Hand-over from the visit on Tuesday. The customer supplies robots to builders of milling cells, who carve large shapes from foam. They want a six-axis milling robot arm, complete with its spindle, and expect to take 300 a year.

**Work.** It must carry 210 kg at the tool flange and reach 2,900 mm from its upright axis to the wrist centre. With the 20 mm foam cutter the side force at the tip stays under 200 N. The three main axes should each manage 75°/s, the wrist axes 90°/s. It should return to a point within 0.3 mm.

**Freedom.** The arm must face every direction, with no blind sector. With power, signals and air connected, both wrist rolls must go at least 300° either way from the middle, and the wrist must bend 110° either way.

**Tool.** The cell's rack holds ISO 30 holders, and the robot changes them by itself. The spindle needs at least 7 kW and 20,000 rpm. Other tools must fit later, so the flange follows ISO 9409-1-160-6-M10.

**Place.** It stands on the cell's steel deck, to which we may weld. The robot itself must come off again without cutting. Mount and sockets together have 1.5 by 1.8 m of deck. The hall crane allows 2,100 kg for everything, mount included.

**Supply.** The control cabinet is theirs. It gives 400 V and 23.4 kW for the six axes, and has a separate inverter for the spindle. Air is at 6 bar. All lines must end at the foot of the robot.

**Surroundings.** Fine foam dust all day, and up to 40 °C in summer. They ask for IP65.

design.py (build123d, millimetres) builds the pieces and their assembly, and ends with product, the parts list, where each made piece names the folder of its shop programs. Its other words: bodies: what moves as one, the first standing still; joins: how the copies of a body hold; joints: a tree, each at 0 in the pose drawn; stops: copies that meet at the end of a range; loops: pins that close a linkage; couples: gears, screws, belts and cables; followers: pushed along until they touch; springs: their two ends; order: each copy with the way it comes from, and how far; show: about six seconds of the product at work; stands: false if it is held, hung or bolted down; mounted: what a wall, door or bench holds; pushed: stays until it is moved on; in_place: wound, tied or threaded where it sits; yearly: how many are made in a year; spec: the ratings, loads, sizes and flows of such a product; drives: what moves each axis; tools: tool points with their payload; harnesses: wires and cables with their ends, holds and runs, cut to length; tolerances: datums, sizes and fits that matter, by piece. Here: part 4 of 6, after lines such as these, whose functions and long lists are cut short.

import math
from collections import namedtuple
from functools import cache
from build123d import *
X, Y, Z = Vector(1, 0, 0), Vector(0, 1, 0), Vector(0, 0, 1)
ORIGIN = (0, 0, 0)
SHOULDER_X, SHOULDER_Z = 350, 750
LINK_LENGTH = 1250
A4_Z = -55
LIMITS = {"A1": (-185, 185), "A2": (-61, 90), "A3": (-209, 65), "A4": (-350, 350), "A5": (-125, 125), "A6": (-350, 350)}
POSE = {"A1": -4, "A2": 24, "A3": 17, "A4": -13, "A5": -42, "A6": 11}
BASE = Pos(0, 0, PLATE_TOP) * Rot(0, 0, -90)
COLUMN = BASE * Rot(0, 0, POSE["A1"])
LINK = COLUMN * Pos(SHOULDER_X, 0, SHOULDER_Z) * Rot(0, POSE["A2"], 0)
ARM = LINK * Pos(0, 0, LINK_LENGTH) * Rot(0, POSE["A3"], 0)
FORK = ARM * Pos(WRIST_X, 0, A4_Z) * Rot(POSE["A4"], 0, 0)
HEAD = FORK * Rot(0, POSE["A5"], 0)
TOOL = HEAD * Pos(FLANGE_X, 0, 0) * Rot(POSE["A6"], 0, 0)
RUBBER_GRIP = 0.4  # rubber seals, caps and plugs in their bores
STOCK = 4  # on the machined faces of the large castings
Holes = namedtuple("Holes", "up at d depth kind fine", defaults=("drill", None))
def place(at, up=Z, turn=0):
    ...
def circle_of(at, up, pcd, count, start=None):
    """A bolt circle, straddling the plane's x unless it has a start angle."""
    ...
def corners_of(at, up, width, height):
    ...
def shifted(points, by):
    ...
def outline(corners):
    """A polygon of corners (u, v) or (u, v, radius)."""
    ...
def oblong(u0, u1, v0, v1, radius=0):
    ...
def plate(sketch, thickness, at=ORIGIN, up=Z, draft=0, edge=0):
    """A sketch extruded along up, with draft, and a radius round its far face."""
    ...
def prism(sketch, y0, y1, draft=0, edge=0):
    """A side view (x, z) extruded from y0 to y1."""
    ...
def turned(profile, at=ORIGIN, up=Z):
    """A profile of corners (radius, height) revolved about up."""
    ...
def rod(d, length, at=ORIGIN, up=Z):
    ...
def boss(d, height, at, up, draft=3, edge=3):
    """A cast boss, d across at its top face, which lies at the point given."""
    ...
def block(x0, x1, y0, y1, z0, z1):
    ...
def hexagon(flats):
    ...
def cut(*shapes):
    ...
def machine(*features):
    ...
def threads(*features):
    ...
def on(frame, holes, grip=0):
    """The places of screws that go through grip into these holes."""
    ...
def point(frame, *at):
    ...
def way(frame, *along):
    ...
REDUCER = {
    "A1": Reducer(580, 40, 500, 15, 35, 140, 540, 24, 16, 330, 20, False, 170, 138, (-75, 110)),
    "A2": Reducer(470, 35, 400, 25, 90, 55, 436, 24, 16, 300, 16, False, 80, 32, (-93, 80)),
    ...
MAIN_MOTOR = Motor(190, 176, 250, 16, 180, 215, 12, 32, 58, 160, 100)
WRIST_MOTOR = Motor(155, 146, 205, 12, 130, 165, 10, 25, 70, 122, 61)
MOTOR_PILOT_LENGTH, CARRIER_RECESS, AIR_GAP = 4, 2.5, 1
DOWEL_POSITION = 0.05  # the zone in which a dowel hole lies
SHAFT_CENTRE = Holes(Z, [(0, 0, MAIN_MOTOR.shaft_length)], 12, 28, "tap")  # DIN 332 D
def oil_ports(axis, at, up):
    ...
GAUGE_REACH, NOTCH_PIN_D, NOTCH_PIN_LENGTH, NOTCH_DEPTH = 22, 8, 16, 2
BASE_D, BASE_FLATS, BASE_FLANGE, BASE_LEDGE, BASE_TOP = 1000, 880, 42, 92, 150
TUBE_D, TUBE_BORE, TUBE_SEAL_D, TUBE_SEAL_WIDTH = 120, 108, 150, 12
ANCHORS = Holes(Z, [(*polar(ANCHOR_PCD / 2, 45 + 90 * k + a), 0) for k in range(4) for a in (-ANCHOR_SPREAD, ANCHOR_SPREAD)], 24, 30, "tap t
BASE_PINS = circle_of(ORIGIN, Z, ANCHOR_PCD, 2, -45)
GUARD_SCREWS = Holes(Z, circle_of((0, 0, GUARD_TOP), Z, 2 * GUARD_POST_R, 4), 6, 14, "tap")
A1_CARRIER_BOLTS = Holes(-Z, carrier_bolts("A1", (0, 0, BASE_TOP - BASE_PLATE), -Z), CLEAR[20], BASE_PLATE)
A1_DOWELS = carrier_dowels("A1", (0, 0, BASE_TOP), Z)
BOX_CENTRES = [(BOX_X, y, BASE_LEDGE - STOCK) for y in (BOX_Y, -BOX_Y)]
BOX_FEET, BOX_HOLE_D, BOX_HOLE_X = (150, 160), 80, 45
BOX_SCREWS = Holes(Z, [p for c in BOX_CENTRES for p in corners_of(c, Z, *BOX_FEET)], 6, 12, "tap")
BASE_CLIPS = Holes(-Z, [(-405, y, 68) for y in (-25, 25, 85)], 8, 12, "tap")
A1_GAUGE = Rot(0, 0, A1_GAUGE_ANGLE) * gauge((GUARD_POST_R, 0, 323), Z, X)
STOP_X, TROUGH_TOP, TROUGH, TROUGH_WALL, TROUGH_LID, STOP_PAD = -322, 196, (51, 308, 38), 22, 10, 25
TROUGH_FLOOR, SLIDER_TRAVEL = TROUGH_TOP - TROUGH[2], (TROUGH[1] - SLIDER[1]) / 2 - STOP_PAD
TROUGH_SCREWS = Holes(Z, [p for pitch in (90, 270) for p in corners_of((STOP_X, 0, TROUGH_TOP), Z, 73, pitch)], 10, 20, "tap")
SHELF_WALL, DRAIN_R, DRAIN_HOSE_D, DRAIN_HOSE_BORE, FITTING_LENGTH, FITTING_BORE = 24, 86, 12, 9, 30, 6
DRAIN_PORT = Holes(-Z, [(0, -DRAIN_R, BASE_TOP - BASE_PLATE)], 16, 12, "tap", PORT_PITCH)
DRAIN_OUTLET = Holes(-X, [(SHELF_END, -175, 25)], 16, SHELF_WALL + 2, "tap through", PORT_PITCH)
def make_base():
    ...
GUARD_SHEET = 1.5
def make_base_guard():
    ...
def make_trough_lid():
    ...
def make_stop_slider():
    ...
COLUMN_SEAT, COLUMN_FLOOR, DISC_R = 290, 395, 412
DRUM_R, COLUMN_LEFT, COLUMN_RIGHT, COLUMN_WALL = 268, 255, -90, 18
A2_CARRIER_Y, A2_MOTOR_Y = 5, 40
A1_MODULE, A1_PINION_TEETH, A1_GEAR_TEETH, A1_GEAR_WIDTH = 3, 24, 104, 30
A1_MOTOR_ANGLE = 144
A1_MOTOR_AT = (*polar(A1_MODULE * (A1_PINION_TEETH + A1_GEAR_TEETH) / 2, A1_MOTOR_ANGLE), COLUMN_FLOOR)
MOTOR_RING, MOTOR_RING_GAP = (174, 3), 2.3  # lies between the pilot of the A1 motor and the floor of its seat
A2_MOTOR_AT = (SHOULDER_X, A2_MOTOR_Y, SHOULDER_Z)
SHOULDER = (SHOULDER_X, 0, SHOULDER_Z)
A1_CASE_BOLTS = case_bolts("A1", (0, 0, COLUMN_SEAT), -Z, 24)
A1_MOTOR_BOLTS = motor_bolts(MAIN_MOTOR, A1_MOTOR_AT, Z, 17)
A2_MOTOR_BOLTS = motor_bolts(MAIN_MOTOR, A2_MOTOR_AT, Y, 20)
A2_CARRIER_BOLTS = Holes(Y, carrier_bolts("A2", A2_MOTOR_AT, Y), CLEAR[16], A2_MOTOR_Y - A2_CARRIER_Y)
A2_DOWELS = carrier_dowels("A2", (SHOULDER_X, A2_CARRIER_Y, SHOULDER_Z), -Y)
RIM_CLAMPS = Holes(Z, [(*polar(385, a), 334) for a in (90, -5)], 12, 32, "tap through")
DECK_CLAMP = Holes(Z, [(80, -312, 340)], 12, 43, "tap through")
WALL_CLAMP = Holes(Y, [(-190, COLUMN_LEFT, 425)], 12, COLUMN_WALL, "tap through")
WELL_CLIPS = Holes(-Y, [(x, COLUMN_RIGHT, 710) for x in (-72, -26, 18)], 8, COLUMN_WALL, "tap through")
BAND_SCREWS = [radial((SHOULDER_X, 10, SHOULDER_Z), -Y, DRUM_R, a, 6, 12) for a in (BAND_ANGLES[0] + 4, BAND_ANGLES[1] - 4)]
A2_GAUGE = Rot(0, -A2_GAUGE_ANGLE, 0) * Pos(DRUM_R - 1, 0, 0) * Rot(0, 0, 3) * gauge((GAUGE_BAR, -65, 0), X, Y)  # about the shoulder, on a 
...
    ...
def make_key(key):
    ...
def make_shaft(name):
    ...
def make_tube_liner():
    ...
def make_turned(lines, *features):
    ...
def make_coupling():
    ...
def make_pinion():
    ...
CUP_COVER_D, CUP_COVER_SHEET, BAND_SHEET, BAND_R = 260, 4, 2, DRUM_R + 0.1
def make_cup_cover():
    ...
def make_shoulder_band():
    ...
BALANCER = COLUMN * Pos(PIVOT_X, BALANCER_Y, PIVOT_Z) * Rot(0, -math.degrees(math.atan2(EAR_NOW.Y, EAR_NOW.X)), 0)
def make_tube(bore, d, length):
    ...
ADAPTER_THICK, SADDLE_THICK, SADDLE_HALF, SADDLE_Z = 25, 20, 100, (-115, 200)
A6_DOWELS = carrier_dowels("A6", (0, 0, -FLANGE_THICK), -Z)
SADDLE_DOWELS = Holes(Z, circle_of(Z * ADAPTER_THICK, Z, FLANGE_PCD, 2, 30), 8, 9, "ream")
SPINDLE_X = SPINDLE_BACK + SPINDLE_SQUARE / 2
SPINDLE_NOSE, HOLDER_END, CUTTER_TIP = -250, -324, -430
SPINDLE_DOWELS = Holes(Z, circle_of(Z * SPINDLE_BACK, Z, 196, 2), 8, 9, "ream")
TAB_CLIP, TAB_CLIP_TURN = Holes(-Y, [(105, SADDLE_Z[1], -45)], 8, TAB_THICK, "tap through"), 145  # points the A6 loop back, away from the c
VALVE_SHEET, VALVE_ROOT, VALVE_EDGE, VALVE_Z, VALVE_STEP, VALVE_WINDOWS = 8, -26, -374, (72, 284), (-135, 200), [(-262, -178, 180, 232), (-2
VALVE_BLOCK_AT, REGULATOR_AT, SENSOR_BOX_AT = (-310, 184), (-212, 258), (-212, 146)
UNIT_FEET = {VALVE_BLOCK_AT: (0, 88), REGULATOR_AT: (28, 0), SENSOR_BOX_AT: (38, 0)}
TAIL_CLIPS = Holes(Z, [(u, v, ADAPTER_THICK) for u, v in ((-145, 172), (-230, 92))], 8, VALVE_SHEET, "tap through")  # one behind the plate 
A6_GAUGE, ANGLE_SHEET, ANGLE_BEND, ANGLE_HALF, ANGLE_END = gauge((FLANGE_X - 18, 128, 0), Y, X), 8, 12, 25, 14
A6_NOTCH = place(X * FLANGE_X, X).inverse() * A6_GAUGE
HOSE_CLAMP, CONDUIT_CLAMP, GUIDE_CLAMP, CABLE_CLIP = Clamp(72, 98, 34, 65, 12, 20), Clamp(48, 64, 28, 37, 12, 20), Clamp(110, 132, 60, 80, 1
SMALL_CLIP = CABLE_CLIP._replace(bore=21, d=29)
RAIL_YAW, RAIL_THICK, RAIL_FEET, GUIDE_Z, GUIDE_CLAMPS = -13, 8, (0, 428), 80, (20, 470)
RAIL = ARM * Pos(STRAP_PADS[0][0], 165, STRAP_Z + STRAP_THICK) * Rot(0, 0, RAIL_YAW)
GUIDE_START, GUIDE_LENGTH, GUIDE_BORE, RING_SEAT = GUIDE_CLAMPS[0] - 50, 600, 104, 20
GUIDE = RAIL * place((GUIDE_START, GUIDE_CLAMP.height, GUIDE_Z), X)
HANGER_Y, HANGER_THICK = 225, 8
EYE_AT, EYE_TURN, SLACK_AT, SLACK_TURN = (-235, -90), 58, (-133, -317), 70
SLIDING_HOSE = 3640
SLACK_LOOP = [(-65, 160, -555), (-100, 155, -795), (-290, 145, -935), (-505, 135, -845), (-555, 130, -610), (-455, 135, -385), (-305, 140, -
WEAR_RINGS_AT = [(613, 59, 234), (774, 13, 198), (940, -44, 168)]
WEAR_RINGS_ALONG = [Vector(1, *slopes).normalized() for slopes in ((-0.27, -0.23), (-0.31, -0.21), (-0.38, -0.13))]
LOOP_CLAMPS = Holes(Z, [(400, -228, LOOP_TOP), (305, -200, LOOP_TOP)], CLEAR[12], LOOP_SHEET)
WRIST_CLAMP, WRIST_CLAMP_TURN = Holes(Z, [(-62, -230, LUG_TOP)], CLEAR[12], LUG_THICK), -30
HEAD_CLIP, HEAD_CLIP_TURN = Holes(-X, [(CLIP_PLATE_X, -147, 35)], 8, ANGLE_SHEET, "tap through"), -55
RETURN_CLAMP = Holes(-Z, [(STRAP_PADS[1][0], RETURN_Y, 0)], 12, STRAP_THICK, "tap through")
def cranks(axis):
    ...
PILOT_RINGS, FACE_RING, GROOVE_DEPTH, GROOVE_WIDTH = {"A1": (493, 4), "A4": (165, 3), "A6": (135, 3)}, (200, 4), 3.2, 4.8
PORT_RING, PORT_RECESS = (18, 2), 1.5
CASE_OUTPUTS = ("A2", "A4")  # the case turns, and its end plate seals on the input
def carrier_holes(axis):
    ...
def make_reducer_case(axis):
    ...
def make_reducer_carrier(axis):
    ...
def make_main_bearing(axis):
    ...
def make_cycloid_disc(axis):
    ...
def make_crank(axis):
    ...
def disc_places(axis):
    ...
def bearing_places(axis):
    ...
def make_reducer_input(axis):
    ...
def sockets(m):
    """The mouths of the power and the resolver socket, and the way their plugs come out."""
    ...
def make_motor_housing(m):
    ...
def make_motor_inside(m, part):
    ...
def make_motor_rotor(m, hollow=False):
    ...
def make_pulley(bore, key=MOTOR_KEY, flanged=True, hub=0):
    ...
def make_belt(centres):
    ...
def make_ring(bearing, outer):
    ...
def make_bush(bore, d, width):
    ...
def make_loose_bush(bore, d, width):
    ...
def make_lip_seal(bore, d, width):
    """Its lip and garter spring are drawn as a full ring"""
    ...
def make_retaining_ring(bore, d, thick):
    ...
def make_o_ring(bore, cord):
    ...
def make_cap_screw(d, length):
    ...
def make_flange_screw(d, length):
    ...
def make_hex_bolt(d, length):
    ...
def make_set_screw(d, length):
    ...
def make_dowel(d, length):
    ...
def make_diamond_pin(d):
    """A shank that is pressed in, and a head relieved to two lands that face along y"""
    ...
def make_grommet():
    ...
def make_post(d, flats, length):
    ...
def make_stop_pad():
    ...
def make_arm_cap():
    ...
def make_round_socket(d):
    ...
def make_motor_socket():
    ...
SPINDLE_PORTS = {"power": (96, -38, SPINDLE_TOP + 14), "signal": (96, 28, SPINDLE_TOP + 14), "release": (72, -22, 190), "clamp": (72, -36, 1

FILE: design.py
def make_cutter():
    with BuildPart() as tool:
        add(rod(20, HOLDER_END + 45 - CUTTER_TIP, (0, 0, CUTTER_TIP)))
        flutes = [Pos(s * 9, 0, CUTTER_TIP - 1) * disc(12) for s in (1, -1)]
        cut(*[Solid.extrude_linear_with_rotation(f, (0, 0, CUTTER_TIP - 1), (0, 0, 85), 200) for f in flutes])
    return tool.part


def unit_feet(at):
    du, dv = UNIT_FEET[at]
    return Holes(-Z, [(s * du, s * dv, 0) for s in (1, -1)], 6, 12, "tap through")


VALVE_X, VALVE_HEIGHT, VALVE_PITCH, VALVE_ENDS = (-60, -12), 56, 26, (81, 95)
VALVE_STATIONS = [VALVE_ENDS[0] - VALVE_PITCH * (k + 0.5) for k in range(5)]
AIR_MODULE, AIR_MODULES, AIR_LINE = 40, (-22, 22, 66, 105), 40  # fine filter, filter-regulator, shut-off valve and inlet block
SENSOR_BOX = (100, 44, 36)

# Ports: the mouth and the way out
VALVE_PORTS = {port: ((VALVE_X[1] + 16, v, 8), X) for port, v in zip(("release", "clamp", "purge"), VALVE_STATIONS[1:])}
VALVE_PORTS |= {"supply": ((0, 124, AIR_LINE), X), "coils": ((VALVE_X[1] + 16, -66, 42), X)}
REGULATOR_PORTS = {"in": ((136, -30, AIR_LINE), Y), "out": ((-52, 10, AIR_LINE), Y)}
SENSOR_PORTS = {port: ((u, 0, SENSOR_BOX[2] + 10), Z) for port, u in (("spare", -30), ("trunk", 0), ("spindle", 30))} | {"valves": ((SENSOR_BOX[0] / 2 + 10, 0, 25), X)}


def fitting(at, out):
    """A push-in fitting or cable gland, back from its mouth: release ring, body and hexagon."""
    with BuildPart() as part:
        add(turned([(0, -17), (5.5, -17), (5.5, -3), (4.5, -3), (4.5, -1.5), (6, -1.5), (6, 0), (0, 0)]))
        add(plate(hexagon(12), 5, Z * -17))
    return place(at, out) * part.part


def screw_heads(points, up, d):
    with BuildPart() as head:
        add(plate(disc(d), d / 3, edge=d / 6))
        cut(plate(hexagon(d / 2), d, Z * d / 8))
    return [place(at, up) * head.part for at in points]


def make_valve_block():
    (x0, x1), (inner, outer), top, half = VALVE_X, VALVE_ENDS, VALVE_HEIGHT, VALVE_PITCH / 2 - 0.75
    middle, (_, elbow, _) = (x0 + x1) / 2, VALVE_PORTS["supply"][0]
    with BuildPart() as valves:
        add(block(x0 + 3, x1 - 3, -inner, inner, 0, top - 6))
        # End plates with their feet and tie screws, the supply elbow and the exhaust silencer
        for y0, y1 in ((inner, outer), (-outer, -inner)):
            add(prism(outline([(x0 - 3, 0), (9, 0), (9, 14, 2), (x1 + 3, 14, 2), (x1 + 3, top + 3, 4), (x0 - 3, top + 3, 4)]), y1, y0))
        add([head for s in (1, -1) for head in screw_heads([(x0 + 7, s * outer, z) for z in (12, top - 10)], Y * s, 8)])
        add([boss(14, elbow + 7 - outer, (x1 - 6, elbow + 7, AIR_LINE), Y, 0, 4), boss(14, 24, (middle, -outer - 24, AIR_LINE), -Y, 4, 3)])
        # Each station: sub-base, valve and coil, with two screws, a manual override and a lamp; ports that aren't used are plugged
        for v in VALVE_STATIONS:
            add([plate(oblong(x0, x1, v - half, v + half, 2), z1 - z0, Z * z0, edge=1) for z0, z1 in ((0, 18), (19, 40), (41, top))])
            add([*screw_heads([(x, v, top) for x in (x0 + 6, x1 - 6)], Z, 6), rod(8, 3, (middle - 5, v, top)), rod(4, 1.5, (middle + 8, v, top))])
            cut(block(middle - 9, middle - 1, v - 0.6, v + 0.6, top + 1.5, top + 3))
        add([plate(hexagon(12), 5, (x1, v, 8), X) for v in VALVE_STATIONS[::4]])
        # The terminal housing with its lid
        low, high = 0.75 - inner, VALVE_STATIONS[-1] - half - 1.5
        add([plate(oblong(x0, x1, low, high, 2), top - 3), plate(oblong(x0 + 2, x1 - 2, low + 2, high - 2, 3), top, edge=1)])
        add(screw_heads(corners_of((middle, (low + high) / 2, top), Z, 34, 16), Z, 5))
        add([fitting(*port) for port in VALVE_PORTS.values()])
        machine(unit_feet(VALVE_BLOCK_AT))
    return valves.part


def make_air_regulator():
    (fine, main, cock, inlet), half, z = AIR_MODULES, AIR_MODULE / 2, AIR_LINE
    (in_x, in_y, _), (out_x, out_y, _) = REGULATOR_PORTS["in"][0], REGULATOR_PORTS["out"][0]
    with BuildPart() as regulator:
        extrude(panel(76, 30, 4), z - half)
        add([plate(oblong(u - half, u + half, -half, half, 5), AIR_MODULE, Z * (z - half), edge=3) for u in (fine, main, cock)])
        add(plate(oblong(inlet - 15, inlet + 17, in_y - 26, half - 2, 4), 30, Z * (z - 15), edge=2))
        add([plate(oblong(u + half - 2, u + half + 6, -14, 14, 1), AIR_MODULE - 2, Z * (z - half + 4)) for u in (fine, main, cock)])
        add(screw_heads([(u + half + 2, v, z + half + 2) for u in (fine, main, cock) for v in (-8, 8)], Z, 5))
        # Bowls with sight slots and drains
        for u, length in ((fine, 24), (main, 36)):
            add(turned([(0, 0), (15, 0), (15, 6), (13, 6), (13, length, 8), (4, length), (4, length + 8), (0, length + 8)], (u, -half, z), -Y))
            cut(block(u - 2, u + 2, 9 - half - length, -half - 8, z + 11.5, z + 14))
        # The regulator's ribbed knob and its gauge, and the handle of the shut-off valve
        add(turned([(0, 0), (15, 0), (15, 5), (11, 5), (11, 10), (13, 10), (13, 32, 2), (6, 32), (6, 46, 2), (0, 46)], (main, half, z), Y))
        cut(*[rod(3, 22, at, Y) for at in circle_of((main, half + 13, z), Y, 27, 12)])
        add(plate(disc(30), 10, (main, 0, z + half), edge=1.5))
        cut(rod(25, 2, (main, 0, z + half + 8)))
        add([plate(outline([(main - 3, -4), (main + 7, 8), (main - 5, -2)]), 1, Z * (z + half + 8)), rod(24, 5, (cock, 0, z + half))])
        add(plate(panel(28, 7, 3), 10, (cock, 0, z + half + 5), edge=1.5))
        # Elbows at both ends
        add([boss(14, in_x - inlet - 9, (in_x + 7, in_y - 17, z), X, 0, 4), boss(14, fine - half - out_x + 8, (out_x - 7, out_y - 16, z), -X, 0, 4)])
        add([fitting(*port) for port in REGULATOR_PORTS.values()])
        machine(unit_feet(REGULATOR_AT))
    return regulator.part


def make_sensor_box():
    length, width, height = SENSOR_BOX
    with BuildPart() as box:
        add([plate(panel(length, width, 6), 7), plate(panel(length - 2, width - 2, 5), 8), plate(panel(length, width, 6), height - 8, Z * 8, edge=2)])
        add(screw_heads(corners_of(Z * height, Z, length - 13, width - 13), Z, 6))
        # M12 sockets with their nuts and lamps; the spare one has a cap
        for at, out in SENSOR_PORTS.values():
            add([rod(12, 10, at, -out), plate(hexagon(15), 3, Vector(at) - out * 10, out)])
        add([rod(4, 1.5, (at[0], 15, height)) for at, out in SENSOR_PORTS.values() if out == Z])
        add(boss(15, 9, Vector(SENSOR_PORTS["spare"][0]) + Z * 4, Z, 0, 2))
        machine(unit_feet(SENSOR_BOX_AT))
    return box.part


# ---- Where the drives lie
GEARBOX = {
    "A1": COLUMN * place((0, 0, COLUMN_SEAT), -Z), "A2": LINK * place((0, HUB_FACE, 0), Y), "A3": LINK * place((0, A3_SEAT, LINK_LENGTH), Y),
    "A4": FORK * place((FORK_REAR, 0, 0), -X), "A5": FORK * place((0, A5_SEAT, 0), Y), "A6": HEAD * place((HEAD_FRONT, 0, 0), X),
}
CARRIER = {axis: GEARBOX[axis] * Rot(0, 0, sense * POSE[axis]) for axis, sense in zip(GEARBOX, (1, -1, 1, 1, 1, 1))}
MOTOR = {
    "A1": COLUMN * place(A1_MOTOR_AT, -Z, 90), "A2": COLUMN * place(A2_MOTOR_AT, -Y, 180), "A3": ARM * place(A3_MOTOR_AT, -Y, 180),
    **{axis: ARM * place(at, X) for axis, at in WRIST_MOTORS_AT.items()},
}
A1_ROTOR = COLUMN * place(A1_MOTOR_AT, -Z, -A1_MOTOR_ANGLE)
A1_GEAR = GEARBOX["A1"] * Rot(0, 0, 180 / A1_GEAR_TEETH - A1_MOTOR_ANGLE)
LINE = {
    "A3 shaft": ARM * place((0, A3_SHAFT_Y[0], 0), Y, 180),
    **{name: ARM * place((SHAFTS[name].start, 0, A4_Z), X, POSE["A4"]) for name in ("A4 tube", "A5 tube", "A6 shaft")},
    "A5 cross shaft": FORK * place((0, SHAFTS["A5 cross shaft"].start, 0), Y),
    "A6 input shaft": HEAD * place((MITRE_FRONT, 0, 0), X),
}
HALF_TOOTH = 180 / MITRE_TEETH
CROSS = [FORK * place((A5_APEX, 0, 0), -Y, HALF_TOOTH), FORK * place((A6_APEX, 0, 0), -Y, HALF_TOOTH), HEAD * place(ORIGIN, -Y, HALF_TOOTH)]
SLEEVES = [FORK * place((x, 0, 0), -Y) for x, _, _ in SLEEVES_AT]
SLEEVE_BEARINGS = [Pos(0, 0, MITRE_BACK), Pos(0, 0, SLEEVE_END - SLEEVE_BEARING[2])]
ROLLER_TURN = math.degrees(math.asin((PULLEY_D - ROLLER_D) / 2 / ROLLER_THROW))
ROLLERS = {axis: FORK * place(at, -Y, turn) for axis, at, turn in zip(ROLLER_GRIP, ROLLER_SCREWS.at, (180 - ROLLER_TURN, ROLLER_TURN))}
A3_COUPLING = MOTOR["A3"] * Pos(0, 0, 12)
EXTENSION, HOUSING = ARM * place((ARM_FRONT, 0, A4_Z), X), ARM * place((HOUSING_X, 0, A4_Z), X)
FLANGE, SPINDLE = TOOL * place(ORIGIN, X), TOOL * Pos(SPINDLE_X, 0, 0)
CYLINDER = BALANCER * place(ORIGIN, X)
GAUGES = [COLUMN * A1_GAUGE, COLUMN * Pos(SHOULDER) * A2_GAUGE, ARM * A3_GAUGE, HOUSING * A4_GAUGE, FORK * A5_GAUGE, HEAD * A6_GAUGE]
NOTCHES = [at * Pos(0, 0, -GAUGE_REACH)
           for at in (BASE * A1_GAUGE, LINK * A2_GAUGE, LINK * Pos(0, 0, LINK_LENGTH) * A3_GAUGE, FORK * A4_NOTCH, HEAD * A5_GAUGE, FLANGE * A6_NOTCH)]
TROUGH_MIDDLE = BASE * Pos(STOP_X, 0, TROUGH_FLOOR)
TYPE_PLATES = [BASE * Pos(0, BASE_FLATS / 2 + 8, -STOCK - 1) * Rot(2, 0, 0) * place((60, 0, 55), Y), HEAD * place(HEAD_PAD, Y, 90)]
BOXES = [BASE * Pos(at) for at in BOX_CENTRES]
BOARD = BOXES[1] * Pos(BOARD_X, 0, BOX_FLOOR + BOARD_POST)
HOSE_CLAMPS = [COLUMN * place(WALL_CLAMP.at[0], Y), COLUMN * place(RIM_CLAMPS.at[0], Z, 18), COLUMN * place(RIM_CLAMPS.at[1], Z, -93),
               *[LINK * place(at, -Y, turn) for at, turn in zip(LINK_CLAMPS.at, (90, 78))], ARM * place(LOOP_CLAMPS.at[0], Z, 130),
               ARM * Pos(0, 0, STRAP_Z) * place(RETURN_CLAMP.at[0], -Z, 195), FORK * place(WRIST_CLAMP.at[0], Z, WRIST_CLAMP_TURN)]
HOLDER_FOOT = RAIL * place((SLACK_AT[0], HANGER_Y, SLACK_AT[1]), -Y, -SLACK_TURN)
EYE_FOOT = RAIL * place((EYE_AT[0], HANGER_Y, EYE_AT[1]), -Y, EYE_TURN)
CONDUIT_CLAMPS = [COLUMN * place(DECK_CLAMP.at[0], Z, -25), LINK * place(CUP_CLAMP.at[0], -Y, 90), ARM * place(LOOP_CLAMPS.at[1], Z, 110)]
WEAR_RINGS = [ARM * place(at, along) for at, along in zip(WEAR_RINGS_AT, WEAR_RINGS_ALONG)]
DRAIN_FITTINGS = [*on(BASE, DRAIN_PORT), BASE * place(Vector(DRAIN_OUTLET.at[0]) + X * DRAIN_OUTLET.depth, X)]
UNDER_BASE = on(BASE, BASE_CLIPS)
IN_WELL = [COLUMN * place(Vector(at) + Y * COLUMN_WALL, Y, -90) for at in WELL_CLIPS.at]
CABLE_CLIPS = [UNDER_BASE[0], IN_WELL[0], *[ARM * place(at, Y, turn) for at, turn in zip(ARM_CLIPS.at, (180, 160))], UNDER_BASE[1], IN_WELL[2]]
SMALL_CLIPS = [UNDER_BASE[2], IN_WELL[1], HEAD * place(HEAD_CLIP.at[0], HEAD_CLIP.up, HEAD_CLIP_TURN), FLANGE * place(TAB_CLIP.at[0], TAB_CLIP.up, TAB_CLIP_TURN),
               FLANGE * place(Vector(TAIL_CLIPS.at[0]) - Z * VALVE_SHEET, -Z, 165), FLANGE * place(TAIL_CLIPS.at[1])]
GUIDE_FEET = [RAIL * place((x, 0, GUIDE_Z), Y) for x in GUIDE_CLAMPS]


def shaft_keys(name):
    return keys_on(LINE[name], shaft_keyseats(name))


def cross_keys(k, axis):
    return keys_on(CROSS[k], cross_keyseats(axis))


def front_seat(name, above=0):
    """A place above the floor of the seat in a tube's front end."""
    return LINE[name] * Pos(0, 0, shaft_length(name) - SHAFTS[name].seats[1][1] + above)


def steady_seat(name):
    """The floor of the seat in a tube's middle, looking toward its rear end."""
    return LINE[name] * place(Z * STEADIES[name].depth, -Z)


def cross_seat(k, axis, above=0):
    return CROSS[k] * Pos(0, 0, CHEEK_BELTS[axis] + PULLEY_WIDTH - NEEDLE_SEAT + above)


def in_groove(name):
    return LINE[name] * place(Z * ring_groove(name)[2], -Z)


SMALL_PAIRS = [(HOUSING, A4_DOWELS), (HEAD, A5_DOWELS), (FLANGE, A6_DOWELS), (FLANGE, SPINDLE_DOWELS)]  # each has a dowel and a diamond pin


def on_pilot(axis):
    return GEARBOX[axis] * Pos(0, 0, -(REDUCER[axis].pilot_length // 2))


def in_holes(frame, features, grip=0):
    return [at for holes in features for at in on(frame, holes, grip)]


def half_sunk(frame, dowels):
    return on(frame, dowels, -dowels.d)


def diamond_places(frame, dowels, pilot=None):
    """Round a pilot both dowels are diamond pins, else the second. Their x points away from what centres the joint, so that the lands take the torque."""
    centre, holes = (pilot, dowels.at) if pilot else (dowels.at[0], dowels.at[1:])
    return [frame * Plane(Vector(at) - dowels.up * dowels.d, x_dir=Vector(at) - Vector(centre), z_dir=dowels.up).location for at in holes]


def port_rings(axis):
    return [CARRIER[axis] * Pos(at) for at in oil_ports(axis, Z * (REDUCER[axis].front - PORT_RECESS / 2), Z)]


# ---- Words for the product's lists
ORANGE, BLACK, DARK, GREY, WHITE = "#ee7d30 paint", "black paint", "dark grey paint", "grey paint", "white paint"
ALUMINIUM, ZINC, PLASTIC, RUBBER = "aluminium", "zinc steel", "black plastic", "black rubber"
MAIN_MOTOR_NAME = "AC servo motor 400 V 5 kW 3000 rpm, 30 N m and 14 A at standstill, with 24 V brake and resolver"
SHOULDER_MOTOR_NAME = "A2 " + MAIN_MOTOR_NAME.replace("brake", "70 N m brake")  # holds the arm without the counterbalance
WRIST_MOTOR_NAME = "AC servo motor 400 V 2.8 kW 3000 rpm, 9 N m 6.5 A, with 24 V brake and resolver"
SPINDLE_NAME = "air-cooled milling spindle motor 380 V 8 kW 24000 rpm, ISO 30 with drawbar, release cylinder and sensors"
REDUCER_NAME = {
    "A1": "hollow cycloidal reducer 48:1, 4900 N m, with centre gear, angular-contact bearings and seals",
    "A2": "cycloidal reducer 215:1, 7000 N m, with angular-contact bearings and seals",
    "A3": "cycloidal reducer 215:1, 4900 N m, with angular-contact bearings and seals",
    "A4": "hollow cycloidal reducer 180:1, 1200 N m, with roller bearings and seals",
    "A5": "cycloidal reducer 165:1, 1200 N m, with roller bearings and seals",
    "A6": "cycloidal reducer 100:1, 650 N m, with roller bearings and seals",
}


def copies(name, count, first=1):
    return [f"{name}-{first + k}" for k in range(count)]


def made(folder, material, finish, *features):
    return {"folder": folder, "material": material, "finish": finish} | ({"threads": threads(*features)} if features else {})


def bought(name, grams=None, finish="steel", **more):
    return {"bought": name} | ({"grams": grams, "finish": finish} if grams else {}) | more


def seal(name, grams):
    return bought(name, grams, RUBBER, material="rubber NBR")


def small_pair(k):
    return [f"Small dowel-{k}", f"Small diamond pin-{k}"]


def positioned(dowels):
    middles = shifted(dowels.at, dowels.up * -dowels.d / 2)
    return {"features": [{"at": [round(v, 3) for v in at], "size": "H7", "position": DOWEL_POSITION} for at in middles]}


def joined(how, host, *guests):
    return [[guest, host, how] for guest in guests]


def hinge(name, carrier, moves, frame, axis=(0, 0, 1)):
    travel = {"range": [limit - POSE[name] for limit in LIMITS[name]]} if name in LIMITS else {}
    return {"name": name, "type": "hinge", "on": carrier, "moves": moves, "at": point(frame, *ORIGIN), "axis": way(frame, *axis)} | travel


def put(names, frame=None, side=Z, travel=0):
    step = {"put": [names] if isinstance(names, str) else names}
    return step | ({"from": way(frame, *side), "travel": travel} if frame else {})


def led(name, frame, *moves):
    """A step with several straight moves, from the piece's place outward."""
    return {"put": [name], "path": [list((frame * Pos(move)).position - frame.position) for move in moves]}


def opened(*names):
    """A step for rings that are stretched or sprung into place."""
    return {"put": list(names), "in_place": "opened"}


def each(names, places, travel):
    """A step for each copy, along its own axis."""
    return [put(name, at, Z, travel) for name, at in zip(names, places)]


def group(name, *steps):
    return {"group": name, "steps": list(steps)}


def reducer(axis):
    return [f"{axis} reducer case-1", f"{axis} carrier-1", f"{axis} reducer input-1", *copies(f"{axis} main bearing", 2), *copies(f"{axis} cycloid disc", 2), *copies(f"{axis} crank", 3)]


def motor(axis):
    return [f"{axis} {part}-1" for part in ("motor", "stator", "brake", "resolver", "rotor")]


def sleeve_group(k, tube):
    """A bearing sleeve with its seals, cross tube and mitre gear."""
    rings = [[f"Sleeve bearing {ring}-{2 * k + n}" for ring in ("outer", "inner")] for n in (1, 2)]
    return group(f"sleeve {k + 1}", put(f"Bearing sleeve-{k + 1}"), put(rings[0], CROSS[k], -Z, 30), put(f"Sleeve seal-{k + 1}", CROSS[k], Z, 30), put(rings[1], CROSS[k], Z, 30),
                 put(tube, CROSS[k], Z, 110), put(copies("Cross tube key", 2, 2 * k + 1), CROSS[k], X, 50), put(f"Cross gear-{k + 1}", CROSS[k], -Z, 40), opened(f"Sleeve ring-{k + 1}"))


def reduces(axis, follower, ratio):
    return {"follows": follower, "drive": axis, "ratio": ratio, "between": [f"{axis} reducer input-1", f"{axis} {'reducer case' if axis in CASE_OUTPUTS else 'carrier'}-1"], "unit": True}


def drive(axis, rated, peak, speed, **more):
    return {"joint": axis, "by": [f"{axis} stator-1", f"{axis} rotor-1"], "rated": rated, "peak": peak, "speed": speed, "brake": True} | more


# ---- Wiring
# The controller stands in a cabinet of its own, and every circuit ends at the sockets of the base:
#   400 V servo amplifiers, 3 x 40 A and 3 x 20 A peak: A1 to A6 motors, through the motor socket
#   24 V brake outputs, 2 A for A2 and 5 x 1 A: A1 to A6 brakes, through the motor socket; the stop button drops amplifiers and brakes
#   24 V 0.5 A and RS-485: resolver board, through the data socket; its J1 to J6 read resolver and winding sensor of A1 to A6
#   380 V 18 A inverter: spindle, through the first round socket; the stop button drops it too
#   24 V 1 A inputs and outputs: spindle sensors, fan and valves, through the second round socket and the sensor box
#   protective earth: a core to each motor and the spindle, the motor socket's housing to the base, and a 16 mm2 bond at the earth screw
#   screens: those of the motor cables at both ends, in the plugs' shells and the motor socket's clamps; those of the signal cables on their last pin, and from the board to its box
#   6 bar air: inlet, regulator, valves, and the spindle's release, clamp and purge ports
DATA_CORES = ("+24V", "GND", "DATA_A", "DATA_B", "SCREEN")
SPINDLE_CORES = ("IO_24V", "IO_0V", "TOOL_CLAMPED", "TOOL_RELEASED", "SPINDLE_STILL", "SPINDLE_HOT", "FAN")
VALVE_CORES = ("RELEASE", "CLAMP", "PURGE", "BLOW", "SPARE")
COLOURS = ("white", "brown", "green", "yellow", "grey", "pink", "blue", "red", "black", "violet", "orange", "turquoise")
PHASES = (("U", "brown"), ("V", "black"), ("W", "grey"), ("PE", "green-yellow"))
POWER_PINS = {"U": "1", "V": "2", "PE": "3", "BRAKE_P": "4", "BRAKE_N": "5", "W": "6"}  # M23 power insert 5 + PE: the third contact leads, and is bonded to the shell
CONDUIT_BORE, HOSE_BORE = 36, 54
WIRED_AFTER = "Socket screw-1"


def resolver_cores(axis):
    return "EXC_P", "EXC_N", f"{axis}_SIN_P", f"{axis}_SIN_N", f"{axis}_COS_P", f"{axis}_COS_N", f"{axis}_TEMP", "GND", "SCREEN"


def route(frame, *points):
    return [point(frame, *p) for p in points]


def end(copy, by, frame, at, out, **more):
    return {"on": copy, "by": by, "at": point(frame, *at), "out": way(frame, *out)} | more


def breakout(frame, at, along):
    return {"at": point(frame, *at), "along": way(frame, *along)}


def held(name, frames, clamp, *numbers):
    return {f"{name.lower()} {n}": {"by": f"{name}-{n}"} | breakout(frames[n - 1], Z * clamp.height, X) for n in numbers}


def signal_cable(kind, start, finish, nets, amps):
    return {"kind": kind, "from": start, "to": finish, "cores": [[net, str(pin), str(pin), colour, amps] for pin, (net, colour) in enumerate(zip(nets, COLOURS), 1)]}


def air_hose(start, finish):
    return {"kind": "blue PU hose 8x6", "d": 8, "from": start, "to": finish}


def motor_harness(name, axes, row, holds, runs):
    """To each motor, a sheathed and screened 600 V servo cable with a screened brake pair, from one row of the motor socket,
    and four twisted pairs with screen and drain wire from the resolver board."""
    ends = {"socket": end("Motor socket-1", "spring", BOXES[0], (BOX_REAR + 12, 0, SOCKET_Z + row), X, row=way(BASE, *Y), pitch=4.2)}
    cables = []
    for k, axis in enumerate(axes):
        m, size, pair, amps = (MAIN_MOTOR, 4, 1, 14) if axis < "A4" else (WRIST_MOTOR, 1.5, 0.5, 6.5)
        (power, resolver), out = sockets(m)
        ends |= {f"{axis} power": end(f"{axis} motor-1", "M23 6", MOTOR[axis], power, out, keyed="marked, and cut to reach its own motor"),
                 f"{axis} resolver": end(f"{axis} motor-1", "M23 12", MOTOR[axis], resolver, out, keyed="marked, and cut to reach its own motor"),
                 f"J{axis[1]}": {"board": "Resolver board-1", "ref": f"J{axis[1]}", "keyed": "marked with its axis"}}
        cores = [(phase, colour, amps * (phase != "PE")) for phase, colour in PHASES] + [("BRAKE_P", f"red {pair} mm2", 1 + (axis == "A2")), ("BRAKE_N", f"blue {pair} mm2", 1 + (axis == "A2"))]
        cables += [{"kind": f"4x{size}+2x{pair} screened torsion robot cable 600 V", "from": "socket", "to": f"{axis} power",
                    "cores": [[f"{axis}_{net}", str(len(cores) * k + pin), POWER_PINS[net], colour, load] for pin, (net, colour, load) in enumerate(cores, 1)]},
                   signal_cable("9x0.14 screened torsion robot cable", f"J{axis[1]}", f"{axis} resolver", resolver_cores(axis), 0.05)]
    return {"name": name, "after": WIRED_AFTER, "ends": ends, "holds": holds, "runs": runs, "cables": cables}


def through_a1(y, across):
    """From a clip under the base up the cable tube. The next clip lies 620 mm up the axis, so A1 twists these torsion cables by 300 of their 360 degrees a metre."""
    u, v = across
    return route(BASE, (-170, (y + v) / 2, 32), (u - 40, v, 70), (u, v, 170), (u, v, 380))


def jumper(name, start, finish, length, points, cable):
    """A single cable or hose between two units on the tool."""
    return {"name": name, "ends": {"a": start, "b": finish}, "runs": [["a", length, *route(FLANGE, *points), "b"]], "cables": [cable]}


def unit_end(copy, by, at, port, **more):
    return end(copy, by, FLANGE * Pos(*at, ADAPTER_THICK), *port, keyed="labelled", **more)


def spindle_end(port, by):
    return end("Spindle housing-1", by, SPINDLE, SPINDLE_PORTS[port], Z)


def braided(*via):
    return {"via": list(via), "cover": "braid"}


def sleeved(*via):
    return {"via": list(via), "cover": "grey sleeve"}


def hosed(bore, *via):
    return {"via": list(via), "cover": f"conduit {bore}"}

COLUMN_HARNESS = motor_harness(
    "Column motors", ("A1", "A2"), -9,
    held("Cable clip", CABLE_CLIPS, CABLE_CLIP, 5, 6) | {"data": breakout(BOXES[1], (BOX_HOLE_X - 8, 12, 30), Z)},
    [braided("socket", 350, *route(BOXES[0], (15, -10, 55), (42, -20, 0), (90, -75, -48)), "cable clip 5"),
     *[[plug, 180, *route(BOXES[1], (-25, y, 85)), "data"] for plug, y in (("J1", 36), ("J2", 22))],
     braided("data", 255, *route(BASE, (-505, -50, 36), (-470, 10, 38)), "cable clip 5", 1090, *through_a1(25, (26, 4)), "cable clip 6"),
     ["cable clip 6", 735, *route(COLUMN, (5, 20, 810), (-120, 90, 770), (-270, 60, 680), (-295, 10, 570)), "A1 power"],
     ["cable clip 6", 570, *route(COLUMN, (5, 20, 780), (-120, 70, 730), (-240, 40, 670), (-255, 10, 595)), "A1 resolver"],
     ["cable clip 6", 660, *route(COLUMN, (15, 10, 815), (20, 100, 760), (50, 140, 640), (150, 150, 570)), "A2 power"],
     ["cable clip 6", 500, *route(COLUMN, (25, 25, 780), (60, 140, 720), (165, 195, 645)), "A2 resolver"]])

ARM_HARNESS = motor_harness(
    "Arm motors", ("A3", "A4", "A5", "A6"), 9,
    held("Cable clip", CABLE_CLIPS, CABLE_CLIP, 1, 2, 3, 4) | held("Conduit clamp", CONDUIT_CLAMPS, CONDUIT_CLAMP, 1, 2, 3)
    | {"data": breakout(BOXES[1], (BOX_HOLE_X, -14, 30), Z), "wrist": breakout(ARM, (-215, 160, 0), Z)},
    [braided("socket", 425, *route(BOXES[0], (0, 5, 80), (30, -10, 0), (45, -75, -45), (100, -132, -50)), "cable clip 1"),
     *[[f"J{3 + k}", 190, *route(BOXES[1], (-18, -12 * k, 90)), "data"] for k in range(4)],
     braided("data", 225, *route(BASE, (-500, -90, 45), (-465, -40, 38)), "cable clip 1",
             1060, *through_a1(-25, (-20, -22)), "cable clip 2",
             1060, *route(COLUMN, (-150, -42, 795), (-235, -45, 710), (-215, -50, 500), (-205, -90, 440), (-200, -150, 385), (-170, -240, 358), (-60, -310, 352)), "conduit clamp 1"),
     hosed(CONDUIT_BORE, "conduit clamp 1", 1660, *route(COLUMN, (200, -335, 410), (275, -315, 560)), *route(LINK, *[(0, HOSE_WAY_Y, z) for z in (40, 300, 900)]), "conduit clamp 2",
           860, *route(LINK, (15, -350, 1190)), *route(ARM, (130, -490, 50), (200, -480, 140), (270, -350, 150)), "conduit clamp 3"),
     braided("conduit clamp 3", 465, *route(ARM, (305, -60, 165), (345, 60, 130), (335, 145, 70)), "cable clip 3", 465, *route(ARM, (90, 160, 100), (-50, 160, 108)), "cable clip 4"),
     ["cable clip 4", 170, "A5 power"],
     ["cable clip 4", 145, "A5 resolver"],
     braided("cable clip 4", 93, "wrist"),
     ["cable clip 4", 175, "A6 power"],
     ["wrist", 160, "A6 resolver"],
     ["wrist", 255, *route(ARM, (-205, 130, -120)), "A4 power"],
     ["wrist", 325, *route(ARM, (-195, 135, -180)), "A4 resolver"],
     ["wrist", 400, *route(ARM, (-225, 160, -110), (-170, 195, -190), (-112, 238, -130)), "A3 power"],
     ["wrist", 275, *route(ARM, (-210, 185, -70), (-160, 235, -115)), "A3 resolver"]])

TOOL_HOSE = {
    "name": "Tool hose", "after": WIRED_AFTER,
    "ends": {
        "power in": end("Motor box-1", "M23 6", BOXES[0], Vector(TOOL_SOCKETS.at[1]) + X * 14, X, drawn="Spindle socket-1"),
        "signal in": end("Motor box-1", "M23 12", BOXES[0], Vector(TOOL_SOCKETS.at[0]) + X * 14, X, drawn="Signal socket-1"),
        "air in": end("Air inlet-1", "fitting", BOXES[0], Vector(AIR_SOCKET.at[0]) + X * 14, X),
        "power": spindle_end("power", "mould"),
        "signal": unit_end("Sensor box-1", "M12 12", SENSOR_BOX_AT, SENSOR_PORTS["trunk"], exit=way(FLANGE, 2, -1, 0)),
        "air": unit_end("Air regulator-1", "fitting", REGULATOR_AT, REGULATOR_PORTS["in"]),
    },
    "holds": held("Small clip", SMALL_CLIPS, SMALL_CLIP, *range(1, 7)) | held("Hose clamp", HOSE_CLAMPS, HOSE_CLAMP, *range(1, 9)) | held("Spring holder", [HOLDER_FOOT], HOSE_CLAMP, 1),
    "runs": [
        *[[start, length, *route(BOXES[0], (BOX_HOLE_X, y, -5)), "small clip 1"] for start, length, y in (("signal in", 300, 16), ("power in", 285, 4), ("air in", 285, -8))],
        braided("small clip 1", 1040, *through_a1(70, (-12, 18)), "small clip 2",
                960, *route(COLUMN, (-80, 0, 800), (-220, 20, 740), (-350, 60, 590), (-375, 150, 480), (-355, 246, 450)), "hose clamp 1"),
        hosed(HOSE_BORE, "hose clamp 1", 206, "hose clamp 2", 790, *route(COLUMN, (200, 410, 399), (380, 325, 399), (425, 150, 399)), "hose clamp 3",
              880, *route(COLUMN, (375, -150, 378), (350, -290, 400), (315, -420, 490), (320, -480, 670)), "hose clamp 4", 882, "hose clamp 5",
              1275, *route(LINK, (-40, -500, 1090)), *route(ARM, (130, -690, -50), (310, -775, 130), (410, -660, 180), (417, -456, 180)), "hose clamp 6"),
        ["hose clamp 6", 550, *route(ARM, (405, -60, 150), (405, 70, 125), (350, 160, 130)), "hose clamp 7"],
        # A4 winds the hose round the wrist, and draws up to 800 mm of it out of the slack loop through the guide tube; the cables lie loose in it, and twist over its whole length
        hosed(HOSE_BORE, "hose clamp 7", 765, *route(RAIL, (200, 100, -55), (-30, 160, -85)), "spring holder 1",
              SLIDING_HOSE, *route(RAIL, *SLACK_LOOP), *route(GUIDE, ORIGIN, Z * GUIDE_LENGTH), "hose clamp 8"),
        sleeved("hose clamp 8", 540, *route(FORK, (0, -290, 130), (20, -345, 60), (70, -335, 20), (135, -250, 30)), "small clip 3",
                1300, *route(FLANGE, (-60, 150, -130), (110, 190, -260), (300, 180, -370), (400, 170, -290), (280, 170, -150)), "small clip 4",
                260, "small clip 5",
                245, *route(FLANGE, (-245, 130, -18), (-282, 108, 15), (-265, 94, 50)), "small clip 6",
                380, *route(FLANGE, (-170, 95, 62), (-110, 120, 90), (-98, 190, 108), (-85, 230, 158), (-52, 205, 203)), "power"),
        ["small clip 6", 110, "signal"],
        ["small clip 5", 505, *route(FLANGE, (-250, 165, -25), (-305, 230, -12), (-280, 298, 25), (-225, 318, 70), (-165, 318, 90), (-105, 290, 76)), "air"],
    ],
    "cables": [
        {"kind": "4x4 screened torsion robot cable", "from": "power in", "to": "power",
         "cores": [[f"SPINDLE_{phase}", POWER_PINS[phase], POWER_PINS[phase], colour, 18 * (phase != "PE")] for phase, colour in PHASES]},
        signal_cable("12x0.34 robot cable", "signal in", "signal", SPINDLE_CORES + VALVE_CORES, 0.5),
        air_hose("air in", "air"),
    ],
}

HARNESSES = [
    COLUMN_HARNESS,
    ARM_HARNESS,
    TOOL_HOSE,
    {"name": "Data cable", "after": WIRED_AFTER,
     "ends": {"J7": {"board": "Resolver board-1", "ref": "J7"}, "socket": end("Data box-1", "M23 9", BOXES[1], Vector(DATA_SOCKET.at[0]) + X * 14, X, drawn="Data socket-1")},
     "runs": [["J7", 140, "socket"]], "cables": [signal_cable("5x0.25 screened cable", "J7", "socket", DATA_CORES, 0.5)]},
    {"name": "Oil drain", "after": WIRED_AFTER,
     "ends": {name: end(copy, "fitting", at, Z * FITTING_LENGTH, Z) for name, copy, at in zip(("sump", "outlet"), copies("Drain fitting", 2), DRAIN_FITTINGS)},
     "runs": [["sump", 680, *route(BASE, (-70, -98, 30), (-320, -145, 26), (-540, -173, 25)), "outlet"]],
     "cables": [{"kind": f"black oil-resistant PU hose {DRAIN_HOSE_D}x{DRAIN_HOSE_BORE}", "d": DRAIN_HOSE_D, "from": "sump", "to": "outlet"}]},
    jumper("Spindle signals", unit_end("Sensor box-1", "M12 8", SENSOR_BOX_AT, SENSOR_PORTS["spindle"], exit=way(FLANGE, 1, 1, 0)), spindle_end("signal", "M12 8"), 560,
           [(-120, 190, 62), (-70, 208, 32), (30, 222, 38), (76, 240, 80), (72, 268, 165), (42, 255, 208)], signal_cable("grey 7x0.25 cable", "a", "b", SPINDLE_CORES, 0.5)),
    jumper("Valve cable", unit_end("Sensor box-1", "M12 8", SENSOR_BOX_AT, SENSOR_PORTS["valves"]), unit_end("Valve block-1", "lead", VALVE_BLOCK_AT, VALVE_PORTS["coils"]), 280,
           [(-86, 128, 56), (-125, 108, 50), (-200, 112, 45)], signal_cable("grey 6x0.25 cable", "a", "b", ("IO_0V", *VALVE_CORES), 0.2)),
    jumper("Air supply", unit_end("Air regulator-1", "fitting", REGULATOR_AT, REGULATOR_PORTS["out"]), unit_end("Valve block-1", "fitting", VALVE_BLOCK_AT, VALVE_PORTS["supply"]), 70,
           [], air_hose("a", "b")),
    *[jumper(f"Air to {port}", unit_end("Valve block-1", "fitting", VALVE_BLOCK_AT, VALVE_PORTS[port]), spindle_end(port, "fitting"), length,
             [(-230, 214 - 12 * k, 33), (-160 + 6 * k, 222 - 8 * k, 32), (-135 + 10 * k, 265, 28), (-118 + 8 * k, 306 - 6 * k, 62), (-80 - 5 * k, 308 - 9 * k, 130), (-52 - 10 * k, 262 - 6 * k, 186)], air_hose("a", "b"))
      for k, (port, length) in enumerate((("release", 480), ("clamp", 475), ("purge", 480)))],
]


if __name__ == "__main__":
    assembly = Compound(children=[
        BASE * make_mounting_plate(),  # Mounting plate-1
        *[BASE * place((x, -FRAME_LONG / 2, -PLATE_THICK - FRAME_TUBE / 2), Y) * make_frame_tube(FRAME_LONG) for x in FRAME_X],  # Frame beam
        *[BASE * place((FRAME_X[0] + FRAME_TUBE / 2, y, -PLATE_THICK - FRAME_TUBE / 2), X) * make_frame_tube(FRAME_SHORT) for y in FRAME_Y],  # Frame tie
        BASE * make_base(),  # Base-1
        *[at * make_hex_bolt(24, 70) for at in on(BASE, ANCHORS, BASE_FLANGE - 2)],  # Anchor bolt
        BASE * Pos(BASE_PINS[0]) * Pos(0, 0, -25) * make_dowel(20, 60),  # Base pin-1
        BASE * make_base_guard(),  # Base guard-1
        *[at * make_cap_screw(6, 12) for at in on(BASE, GUARD_SCREWS, GUARD_SHEET)],  # Guard screw
        BASE * Pos(0, 0, BASE_TOP - TUBE_SEAL_WIDTH) * make_tube(TUBE_D - RUBBER_GRIP, TUBE_SEAL_D + RUBBER_GRIP, TUBE_SEAL_WIDTH),  # Tube seal-1
        BOXES[0] * make_box("motor"),  # Motor box-1
        BOXES[1] * make_box("data"),  # Data box-1
        *[at * make_cap_screw(6, 20) for at in on(BASE, BOX_SCREWS, BOX_FLOOR)],  # Box screw
        *[box * Pos(BOX_HOLE_X, 0, 0) * make_grommet() for box in BOXES],  # Box grommet
        *[at * make_hex_bolt(8, 10) for at in on(BOXES[0], EARTH_SCREW)],  # Earth screw
        *[box * Pos(0, 0, BOX_HEIGHT + (GASKET_FITTED - GASKET_THICK) / 2) * make_lid_gasket() for box in BOXES],  # Lid gasket
        *[box * Pos(0, 0, BOX_HEIGHT + GASKET_FITTED) * make_box_lid() for box in BOXES],  # Box lid
        *[at * make_cap_screw(5, 12) for box in BOXES for at in on(box, LID_SCREWS, LID_SHEET + GASKET_FITTED)],  # Lid screw
        BOARD * make_resolver_board(),  # Resolver board-1
        *[at * make_post(3, 5.5, BOARD_POST) for at in on(BOXES[1], BOARD_POSTS)],  # Board post
        *[at * make_cap_screw(3, 8) for at in on(BOXES[1], BOARD_POSTS, BOARD_POST + BOARD_THICK)],  # Board screw
        BOXES[0] * place((BOX_REAR, 0, SOCKET_Z), -X) * make_motor_socket(),  # Motor socket-1
        *[at * make_cap_screw(4, 10) for at in on(BOXES[0], SOCKET_SCREWS, 4)],  # Socket screw
        on(BOXES[0], TOOL_SOCKETS)[0] * make_round_socket(20),  # Signal socket-1
        on(BOXES[0], TOOL_SOCKETS)[1] * make_round_socket(20),  # Spindle socket-1
        on(BOXES[1], DATA_SOCKET)[0] * make_round_socket(20),  # Data socket-1
        *[at * make_round_socket(16) for at in on(BOXES[0], AIR_SOCKET)],  # Air inlet
        GEARBOX["A1"] * make_reducer_case("A1"),  # A1 reducer case-1
        CARRIER["A1"] * make_reducer_carrier("A1"),  # A1 carrier-1
        *[CARRIER["A1"] * at * make_main_bearing("A1") for at in bearing_places("A1")],  # A1 main bearing
        *[CARRIER["A1"] * at * make_cycloid_disc("A1") for at in disc_places("A1")],  # A1 cycloid disc
        *[CARRIER["A1"] * Pos(*at) * make_crank("A1") for at in cranks("A1")],  # A1 crank
        A1_GEAR * make_reducer_input("A1"),  # A1 reducer input-1
        half_sunk(BASE, A1_DOWELS)[0] * make_dowel(20, 40),  # Large dowel-1
        *[at * make_diamond_pin(20) for at in diamond_places(BASE, A1_DOWELS)],  # Large diamond pin
        *[at * make_diamond_pin(20) for at in diamond_places(COLUMN, A2_DOWELS, (SHOULDER_X, A2_CARRIER_Y, SHOULDER_Z))],  # Large diamond pin
        *[at * make_diamond_pin(20) for at in diamond_places(ARM, A3_DOWELS, (0, A3_CARRIER_Y, 0))],  # Large diamond pin
        *[at * make_diamond_pin(20) for at in diamond_places(BASE, PLATE_PINS)],  # Large diamond pin
        *[half_sunk(*pair)[0] * make_dowel(8, 16) for pair in SMALL_PAIRS],  # Small dowel
        *[at * make_diamond_pin(8) for pair in SMALL_PAIRS for at in diamond_places(*pair)],  # Small diamond pin
        *[at * make_dowel(8, 16) for at in half_sunk(FLANGE, SADDLE_DOWELS)],  # Small dowel
        CARRIER["A1"] * Pos(0, 0, REDUCER["A1"].front - GROOVE_DEPTH / 2) * make_o_ring(*FACE_RING),  # Carrier seal-1
        on_pilot("A1") * make_o_ring(*PILOT_RINGS["A1"]),  # Pilot seal-1
        *[at * make_o_ring(*PORT_RING) for at in port_rings("A2")],  # Port seal
        *[at * make_o_ring(*PORT_RING) for at in port_rings("A3")],  # Port seal
        *[at * make_cap_screw(20, 60) for at in on(BASE, A1_CARRIER_BOLTS)],  # A1 carrier bolt
        *[at * make_cap_screw(16, 60) for at in on(COLUMN, A1_CASE_BOLTS, REDUCER["A1"].thick)[2:-2]],  # A1 case bolt
        COLUMN * make_stop_finger(),  # Stop finger-1
        *[at * make_cap_screw(16, 70) for at in on(COLUMN, FINGER_BOLTS, FINGER_GRIP - FINGER_THICK)],  # Finger bolt
        TROUGH_MIDDLE * make_stop_slider(),  # Stop slider-1
        *[TROUGH_MIDDLE * Pos(0, s * (TROUGH[1] - STOP_PAD) / 2, 0) * make_stop_pad() for s in (1, -1)],  # Stop pad
        BASE * Pos(0, 0, TROUGH_TOP) * make_trough_lid(),  # Trough lid-1
        *[at * make_cap_screw(10, 25) for at in on(BASE, TROUGH_SCREWS, TROUGH_LID)],  # Trough screw
        COLUMN * make_column(),  # Column-1
        COLUMN * make_turned(CABLE_TUBE),  # Cable tube-1
        MOTOR["A1"] * Pos(0, 0, MOTOR_PILOT_LENGTH + MOTOR_RING_GAP / 2) * make_o_ring(*MOTOR_RING),  # Motor seal-1
        MOTOR["A1"] * make_motor_housing(MAIN_MOTOR),  # A1 motor-1
        MOTOR["A1"] * make_motor_inside(MAIN_MOTOR, "stator"),  # A1 stator-1
        MOTOR["A1"] * make_motor_inside(MAIN_MOTOR, "brake"),  # A1 brake-1
        MOTOR["A1"] * make_motor_inside(MAIN_MOTOR, "resolver"),  # A1 resolver-1
        A1_ROTOR * make_motor_rotor(MAIN_MOTOR),  # A1 rotor-1
        A1_ROTOR * Pos(0, 0, MAIN_MOTOR.shaft_length - A1_GEAR_WIDTH) * make_pinion(),  # A1 pinion-1
        *[at * make_tube(13, 37, 3) for at in on(A1_ROTOR, SHAFT_CENTRE)],  # Pinion washer
        *[at * make_hex_bolt(12, 25) for at in on(A1_ROTOR, SHAFT_CENTRE, 3)],  # Pinion screw
        *[at * make_cap_screw(12, 30) for at in on(COLUMN, A1_MOTOR_BOLTS, MAIN_MOTOR.flange)],  # A1 motor screw
        GEARBOX["A2"] * make_reducer_case("A2"),  # A2 reducer case-1
        CARRIER["A2"] * make_reducer_carrier("A2"),  # A2 carrier-1
        *[CARRIER["A2"] * at * make_main_bearing("A2") for at in bearing_places("A2")],  # A2 main bearing
        *[CARRIER["A2"] * at * make_cycloid_disc("A2") for at in disc_places("A2")],  # A2 cycloid disc
        *[CARRIER["A2"] * Pos(*at) * make_crank("A2") for at in cranks("A2")],  # A2 crank
        CARRIER["A2"] * Rot(0, 0, 180) * make_reducer_input("A2"),  # A2 reducer input-1
        MOTOR["A2"] * make_motor_housing(MAIN_MOTOR),  # A2 motor-1
        MOTOR["A2"] * make_motor_inside(MAIN_MOTOR, "stator"),  # A2 stator-1
        MOTOR["A2"] * make_motor_inside(MAIN_MOTOR, "brake"),  # A2 brake-1
        MOTOR["A2"] * make_motor_inside(MAIN_MOTOR, "resolver"),  # A2 resolver-1
        MOTOR["A2"] * make_motor_rotor(MAIN_MOTOR),  # A2 rotor-1
        *[at * make_cap_screw(12, 30) for at in on(COLUMN, A2_MOTOR_BOLTS, MAIN_MOTOR.flange)],  # A2 motor screw
        *[at * make_cap_screw(16, 60) for at in on(COLUMN, A2_CARRIER_BOLTS)],  # A2 carrier bolt
        COLUMN * make_shoulder_band(),  # Shoulder band-1
        *[at * make_cap_screw(6, 12) for holes in BAND_SCREWS for at in on(COLUMN, holes, BAND_R + BAND_SHEET - DRUM_R)],  # Band screw
        LINK * make_link_arm(),  # Link arm-1
        *[at * make_cap_screw(16, 60) for at in on(LINK, A2_CASE_BOLTS, REDUCER["A2"].thick)],  # A2 case bolt
        GEARBOX["A3"] * make_reducer_case("A3"),  # A3 reducer case-1
        CARRIER["A3"] * make_reducer_carrier("A3"),  # A3 carrier-1
        *[CARRIER["A3"] * at * make_main_bearing("A3") for at in bearing_places("A3")],  # A3 main bearing
        *[CARRIER["A3"] * at * make_cycloid_disc("A3") for at in disc_places("A3")],  # A3 cycloid disc
        *[CARRIER["A3"] * Pos(*at) * make_crank("A3") for at in cranks("A3")],  # A3 crank
        CARRIER["A3"] * Rot(0, 0, 180) * make_reducer_input("A3"),  # A3 reducer input-1
        *[at * make_cap_screw(12, 50) for at in on(LINK, A3_CASE_BOLTS, REDUCER["A3"].thick)],  # A3 case bolt
        LINK * place((0, CUP_FLOOR, LINK_LENGTH), -Y) * make_cup_cover(),  # Cup cover-1
        *[at * make_cap_screw(6, 16) for at in on(LINK, CUP_SCREWS, CUP_COVER_SHEET)],  # Cup screw
        *[at * make_cap_screw(20, 150) for at in on(CARRIER["A3"], carrier_holes("A3"))],  # A3 carrier bolt
        ARM * make_forearm(),  # Forearm-1
        ARM * place((ARM_CAP_X, ARM_CAP_Y, A4_Z), Y) * make_arm_cap(),  # Arm cap-1
        *[at * make_tube(0, 8, 8) for at in [ARM * place((x, y, z), Y) for (x, _, z), y in zip(ARM_VENTS.at, VENT_PLUG_Y)]],  # Hole plug
        MOTOR["A3"] * make_motor_housing(MAIN_MOTOR),  # A3 motor-1
        MOTOR["A3"] * make_motor_inside(MAIN_MOTOR, "stator"),  # A3 stator-1
        MOTOR["A3"] * make_motor_inside(MAIN_MOTOR, "brake"),  # A3 brake-1
        MOTOR["A3"] * make_motor_inside(MAIN_MOTOR, "resolver"),  # A3 resolver-1
        MOTOR["A3"] * make_motor_rotor(MAIN_MOTOR),  # A3 rotor-1
        *[at * make_cap_screw(12, 35) for at in on(ARM, A3_MOTOR_BOLTS, MAIN_MOTOR.flange)],  # A3 motor screw
        LINE["A3 shaft"] * make_shaft("A3 shaft"),  # A3 shaft-1

        *[at * make_key(MAIN_KEY) for at in shaft_keys("A3 shaft")],  # A3 key
        A3_COUPLING * make_coupling(),  # A3 coupling-1
        *[at * make_set_screw(8, 8) for at in in_holes(A3_COUPLING, COUPLING_SCREWS, -1)],  # Coupling screw
        MOTOR["A4"] * make_motor_housing(WRIST_MOTOR),  # A4 motor-1
        MOTOR["A4"] * make_motor_inside(WRIST_MOTOR, "stator"),  # A4 stator-1
        MOTOR["A4"] * make_motor_inside(WRIST_MOTOR, "brake"),  # A4 brake-1
        MOTOR["A4"] * make_motor_inside(WRIST_MOTOR, "resolver"),  # A4 resolver-1
        MOTOR["A4"] * make_motor_rotor(WRIST_MOTOR),  # A4 rotor-1
        MOTOR["A5"] * make_motor_housing(WRIST_MOTOR),  # A5 motor-1
        MOTOR["A5"] * make_motor_inside(WRIST_MOTOR, "stator"),  # A5 stator-1
        MOTOR["A5"] * make_motor_inside(WRIST_MOTOR, "brake"),  # A5 brake-1
        MOTOR["A5"] * make_motor_inside(WRIST_MOTOR, "resolver"),  # A5 resolver-1
        MOTOR["A5"] * make_motor_rotor(WRIST_MOTOR),  # A5 rotor-1
        MOTOR["A6"] * make_motor_housing(WRIST_MOTOR),  # A6 motor-1
        MOTOR["A6"] * make_motor_inside(WRIST_MOTOR, "stator"),  # A6 stator-1
        MOTOR["A6"] * make_motor_inside(WRIST_MOTOR, "brake"),  # A6 brake-1
        MOTOR["A6"] * make_motor_inside(WRIST_MOTOR, "resolver"),  # A6 resolver-1
        MOTOR["A6"] * Rot(0, 0, POSE["A4"]) * make_motor_rotor(WRIST_MOTOR, True),  # A6 rotor-1
        *[at * make_cap_screw(10, 30) for at in on(ARM, A6_MOTOR_BOLTS, WRIST_MOTOR.flange)],  # Wrist motor screw
        *[at * make_flange_screw(8, 30) for at in on(ARM, BELT_MOTOR_BOLTS, WRIST_MOTOR.flange)],  # Belt motor screw
        MOTOR["A4"] * Pos(0, 0, REAR_BELTS["A4"] - ARM_REAR) * make_pulley(25),  # A4 motor pulley-1
        MOTOR["A5"] * Pos(0, 0, REAR_BELTS["A5"] - ARM_REAR) * make_pulley(25),  # A5 motor pulley-1
        *[ARM * place((REAR_BELTS[axis], 0, A4_Z), X, turn) * make_belt(WRIST_MOTOR_PITCH) for axis, turn in (("A4", -90), ("A5", 90))],  # Motor belt
        LINE["A4 tube"] * make_shaft("A4 tube"),  # A4 tube-1
        *[at * make_key(WIDE_KEY) for at in shaft_keys("A4 tube")],  # A4 tube key
        LINE["A4 tube"] * make_pulley(40, SHALLOW_KEY, False, PULLEY_HUB),  # A4 tube pulley-1
        *[at * make_bush(*LARGE_NEEDLE) for at in (LINE["A4 tube"], front_seat("A4 tube"))],  # Large needle bearing
        front_seat("A4 tube", LARGE_NEEDLE[2]) * make_lip_seal(*LARGE_SEAL),  # Large shaft seal-1
        ARM * place((BRIDGE_X, 0, A4_Z), X) * make_ring(BRIDGE_BEARING, True),  # Bridge bearing outer-1
        ARM * place((BRIDGE_X, 0, A4_Z), X) * make_ring(BRIDGE_BEARING, False),  # Bridge bearing inner-1
        LINE["A5 tube"] * make_shaft("A5 tube"),  # A5 tube-1
        *[at * make_key(TUBE_KEY) for at in shaft_keys("A5 tube")],  # A5 tube key
        LINE["A5 tube"] * make_pulley(25, TUBE_KEY, False),  # A5 tube pulley-1
        front_seat("A5 tube") * make_lip_seal(*SMALL_SEAL),  # Small shaft seal-1
        front_seat("A5 tube", NEEDLE_SEAT - SMALL_NEEDLE[2]) * make_bush(*SMALL_NEEDLE),  # Small needle bearing-1
        FORK * place(PILOT_BEARING.at[0], X) * make_bush(*SMALL_NEEDLE),  # Small needle bearing-2
        in_groove("A5 tube") * make_retaining_ring(*SNAP_RING),  # Snap ring-1
        in_groove("A6 shaft") * make_retaining_ring(*CIRCLIP),  # Circlip-1
        in_groove("A6 input shaft") * make_retaining_ring(*CIRCLIP),  # Circlip-2
        steady_seat("A4 tube") * make_bush(*STEADIES["A4 tube"].bearing),  # Large steady bearing-1
        steady_seat("A5 tube") * make_bush(*STEADIES["A5 tube"].bearing),  # Small steady bearing-1
        LINE["A5 tube"] * make_tube_liner(),  # A5 tube liner-1
        FORK * place((A5_APEX - MITRE_SHOULDER, 0, 0), -X) * make_loose_bush(*THRUSTS["gear"]),  # Gear thrust bearing-1
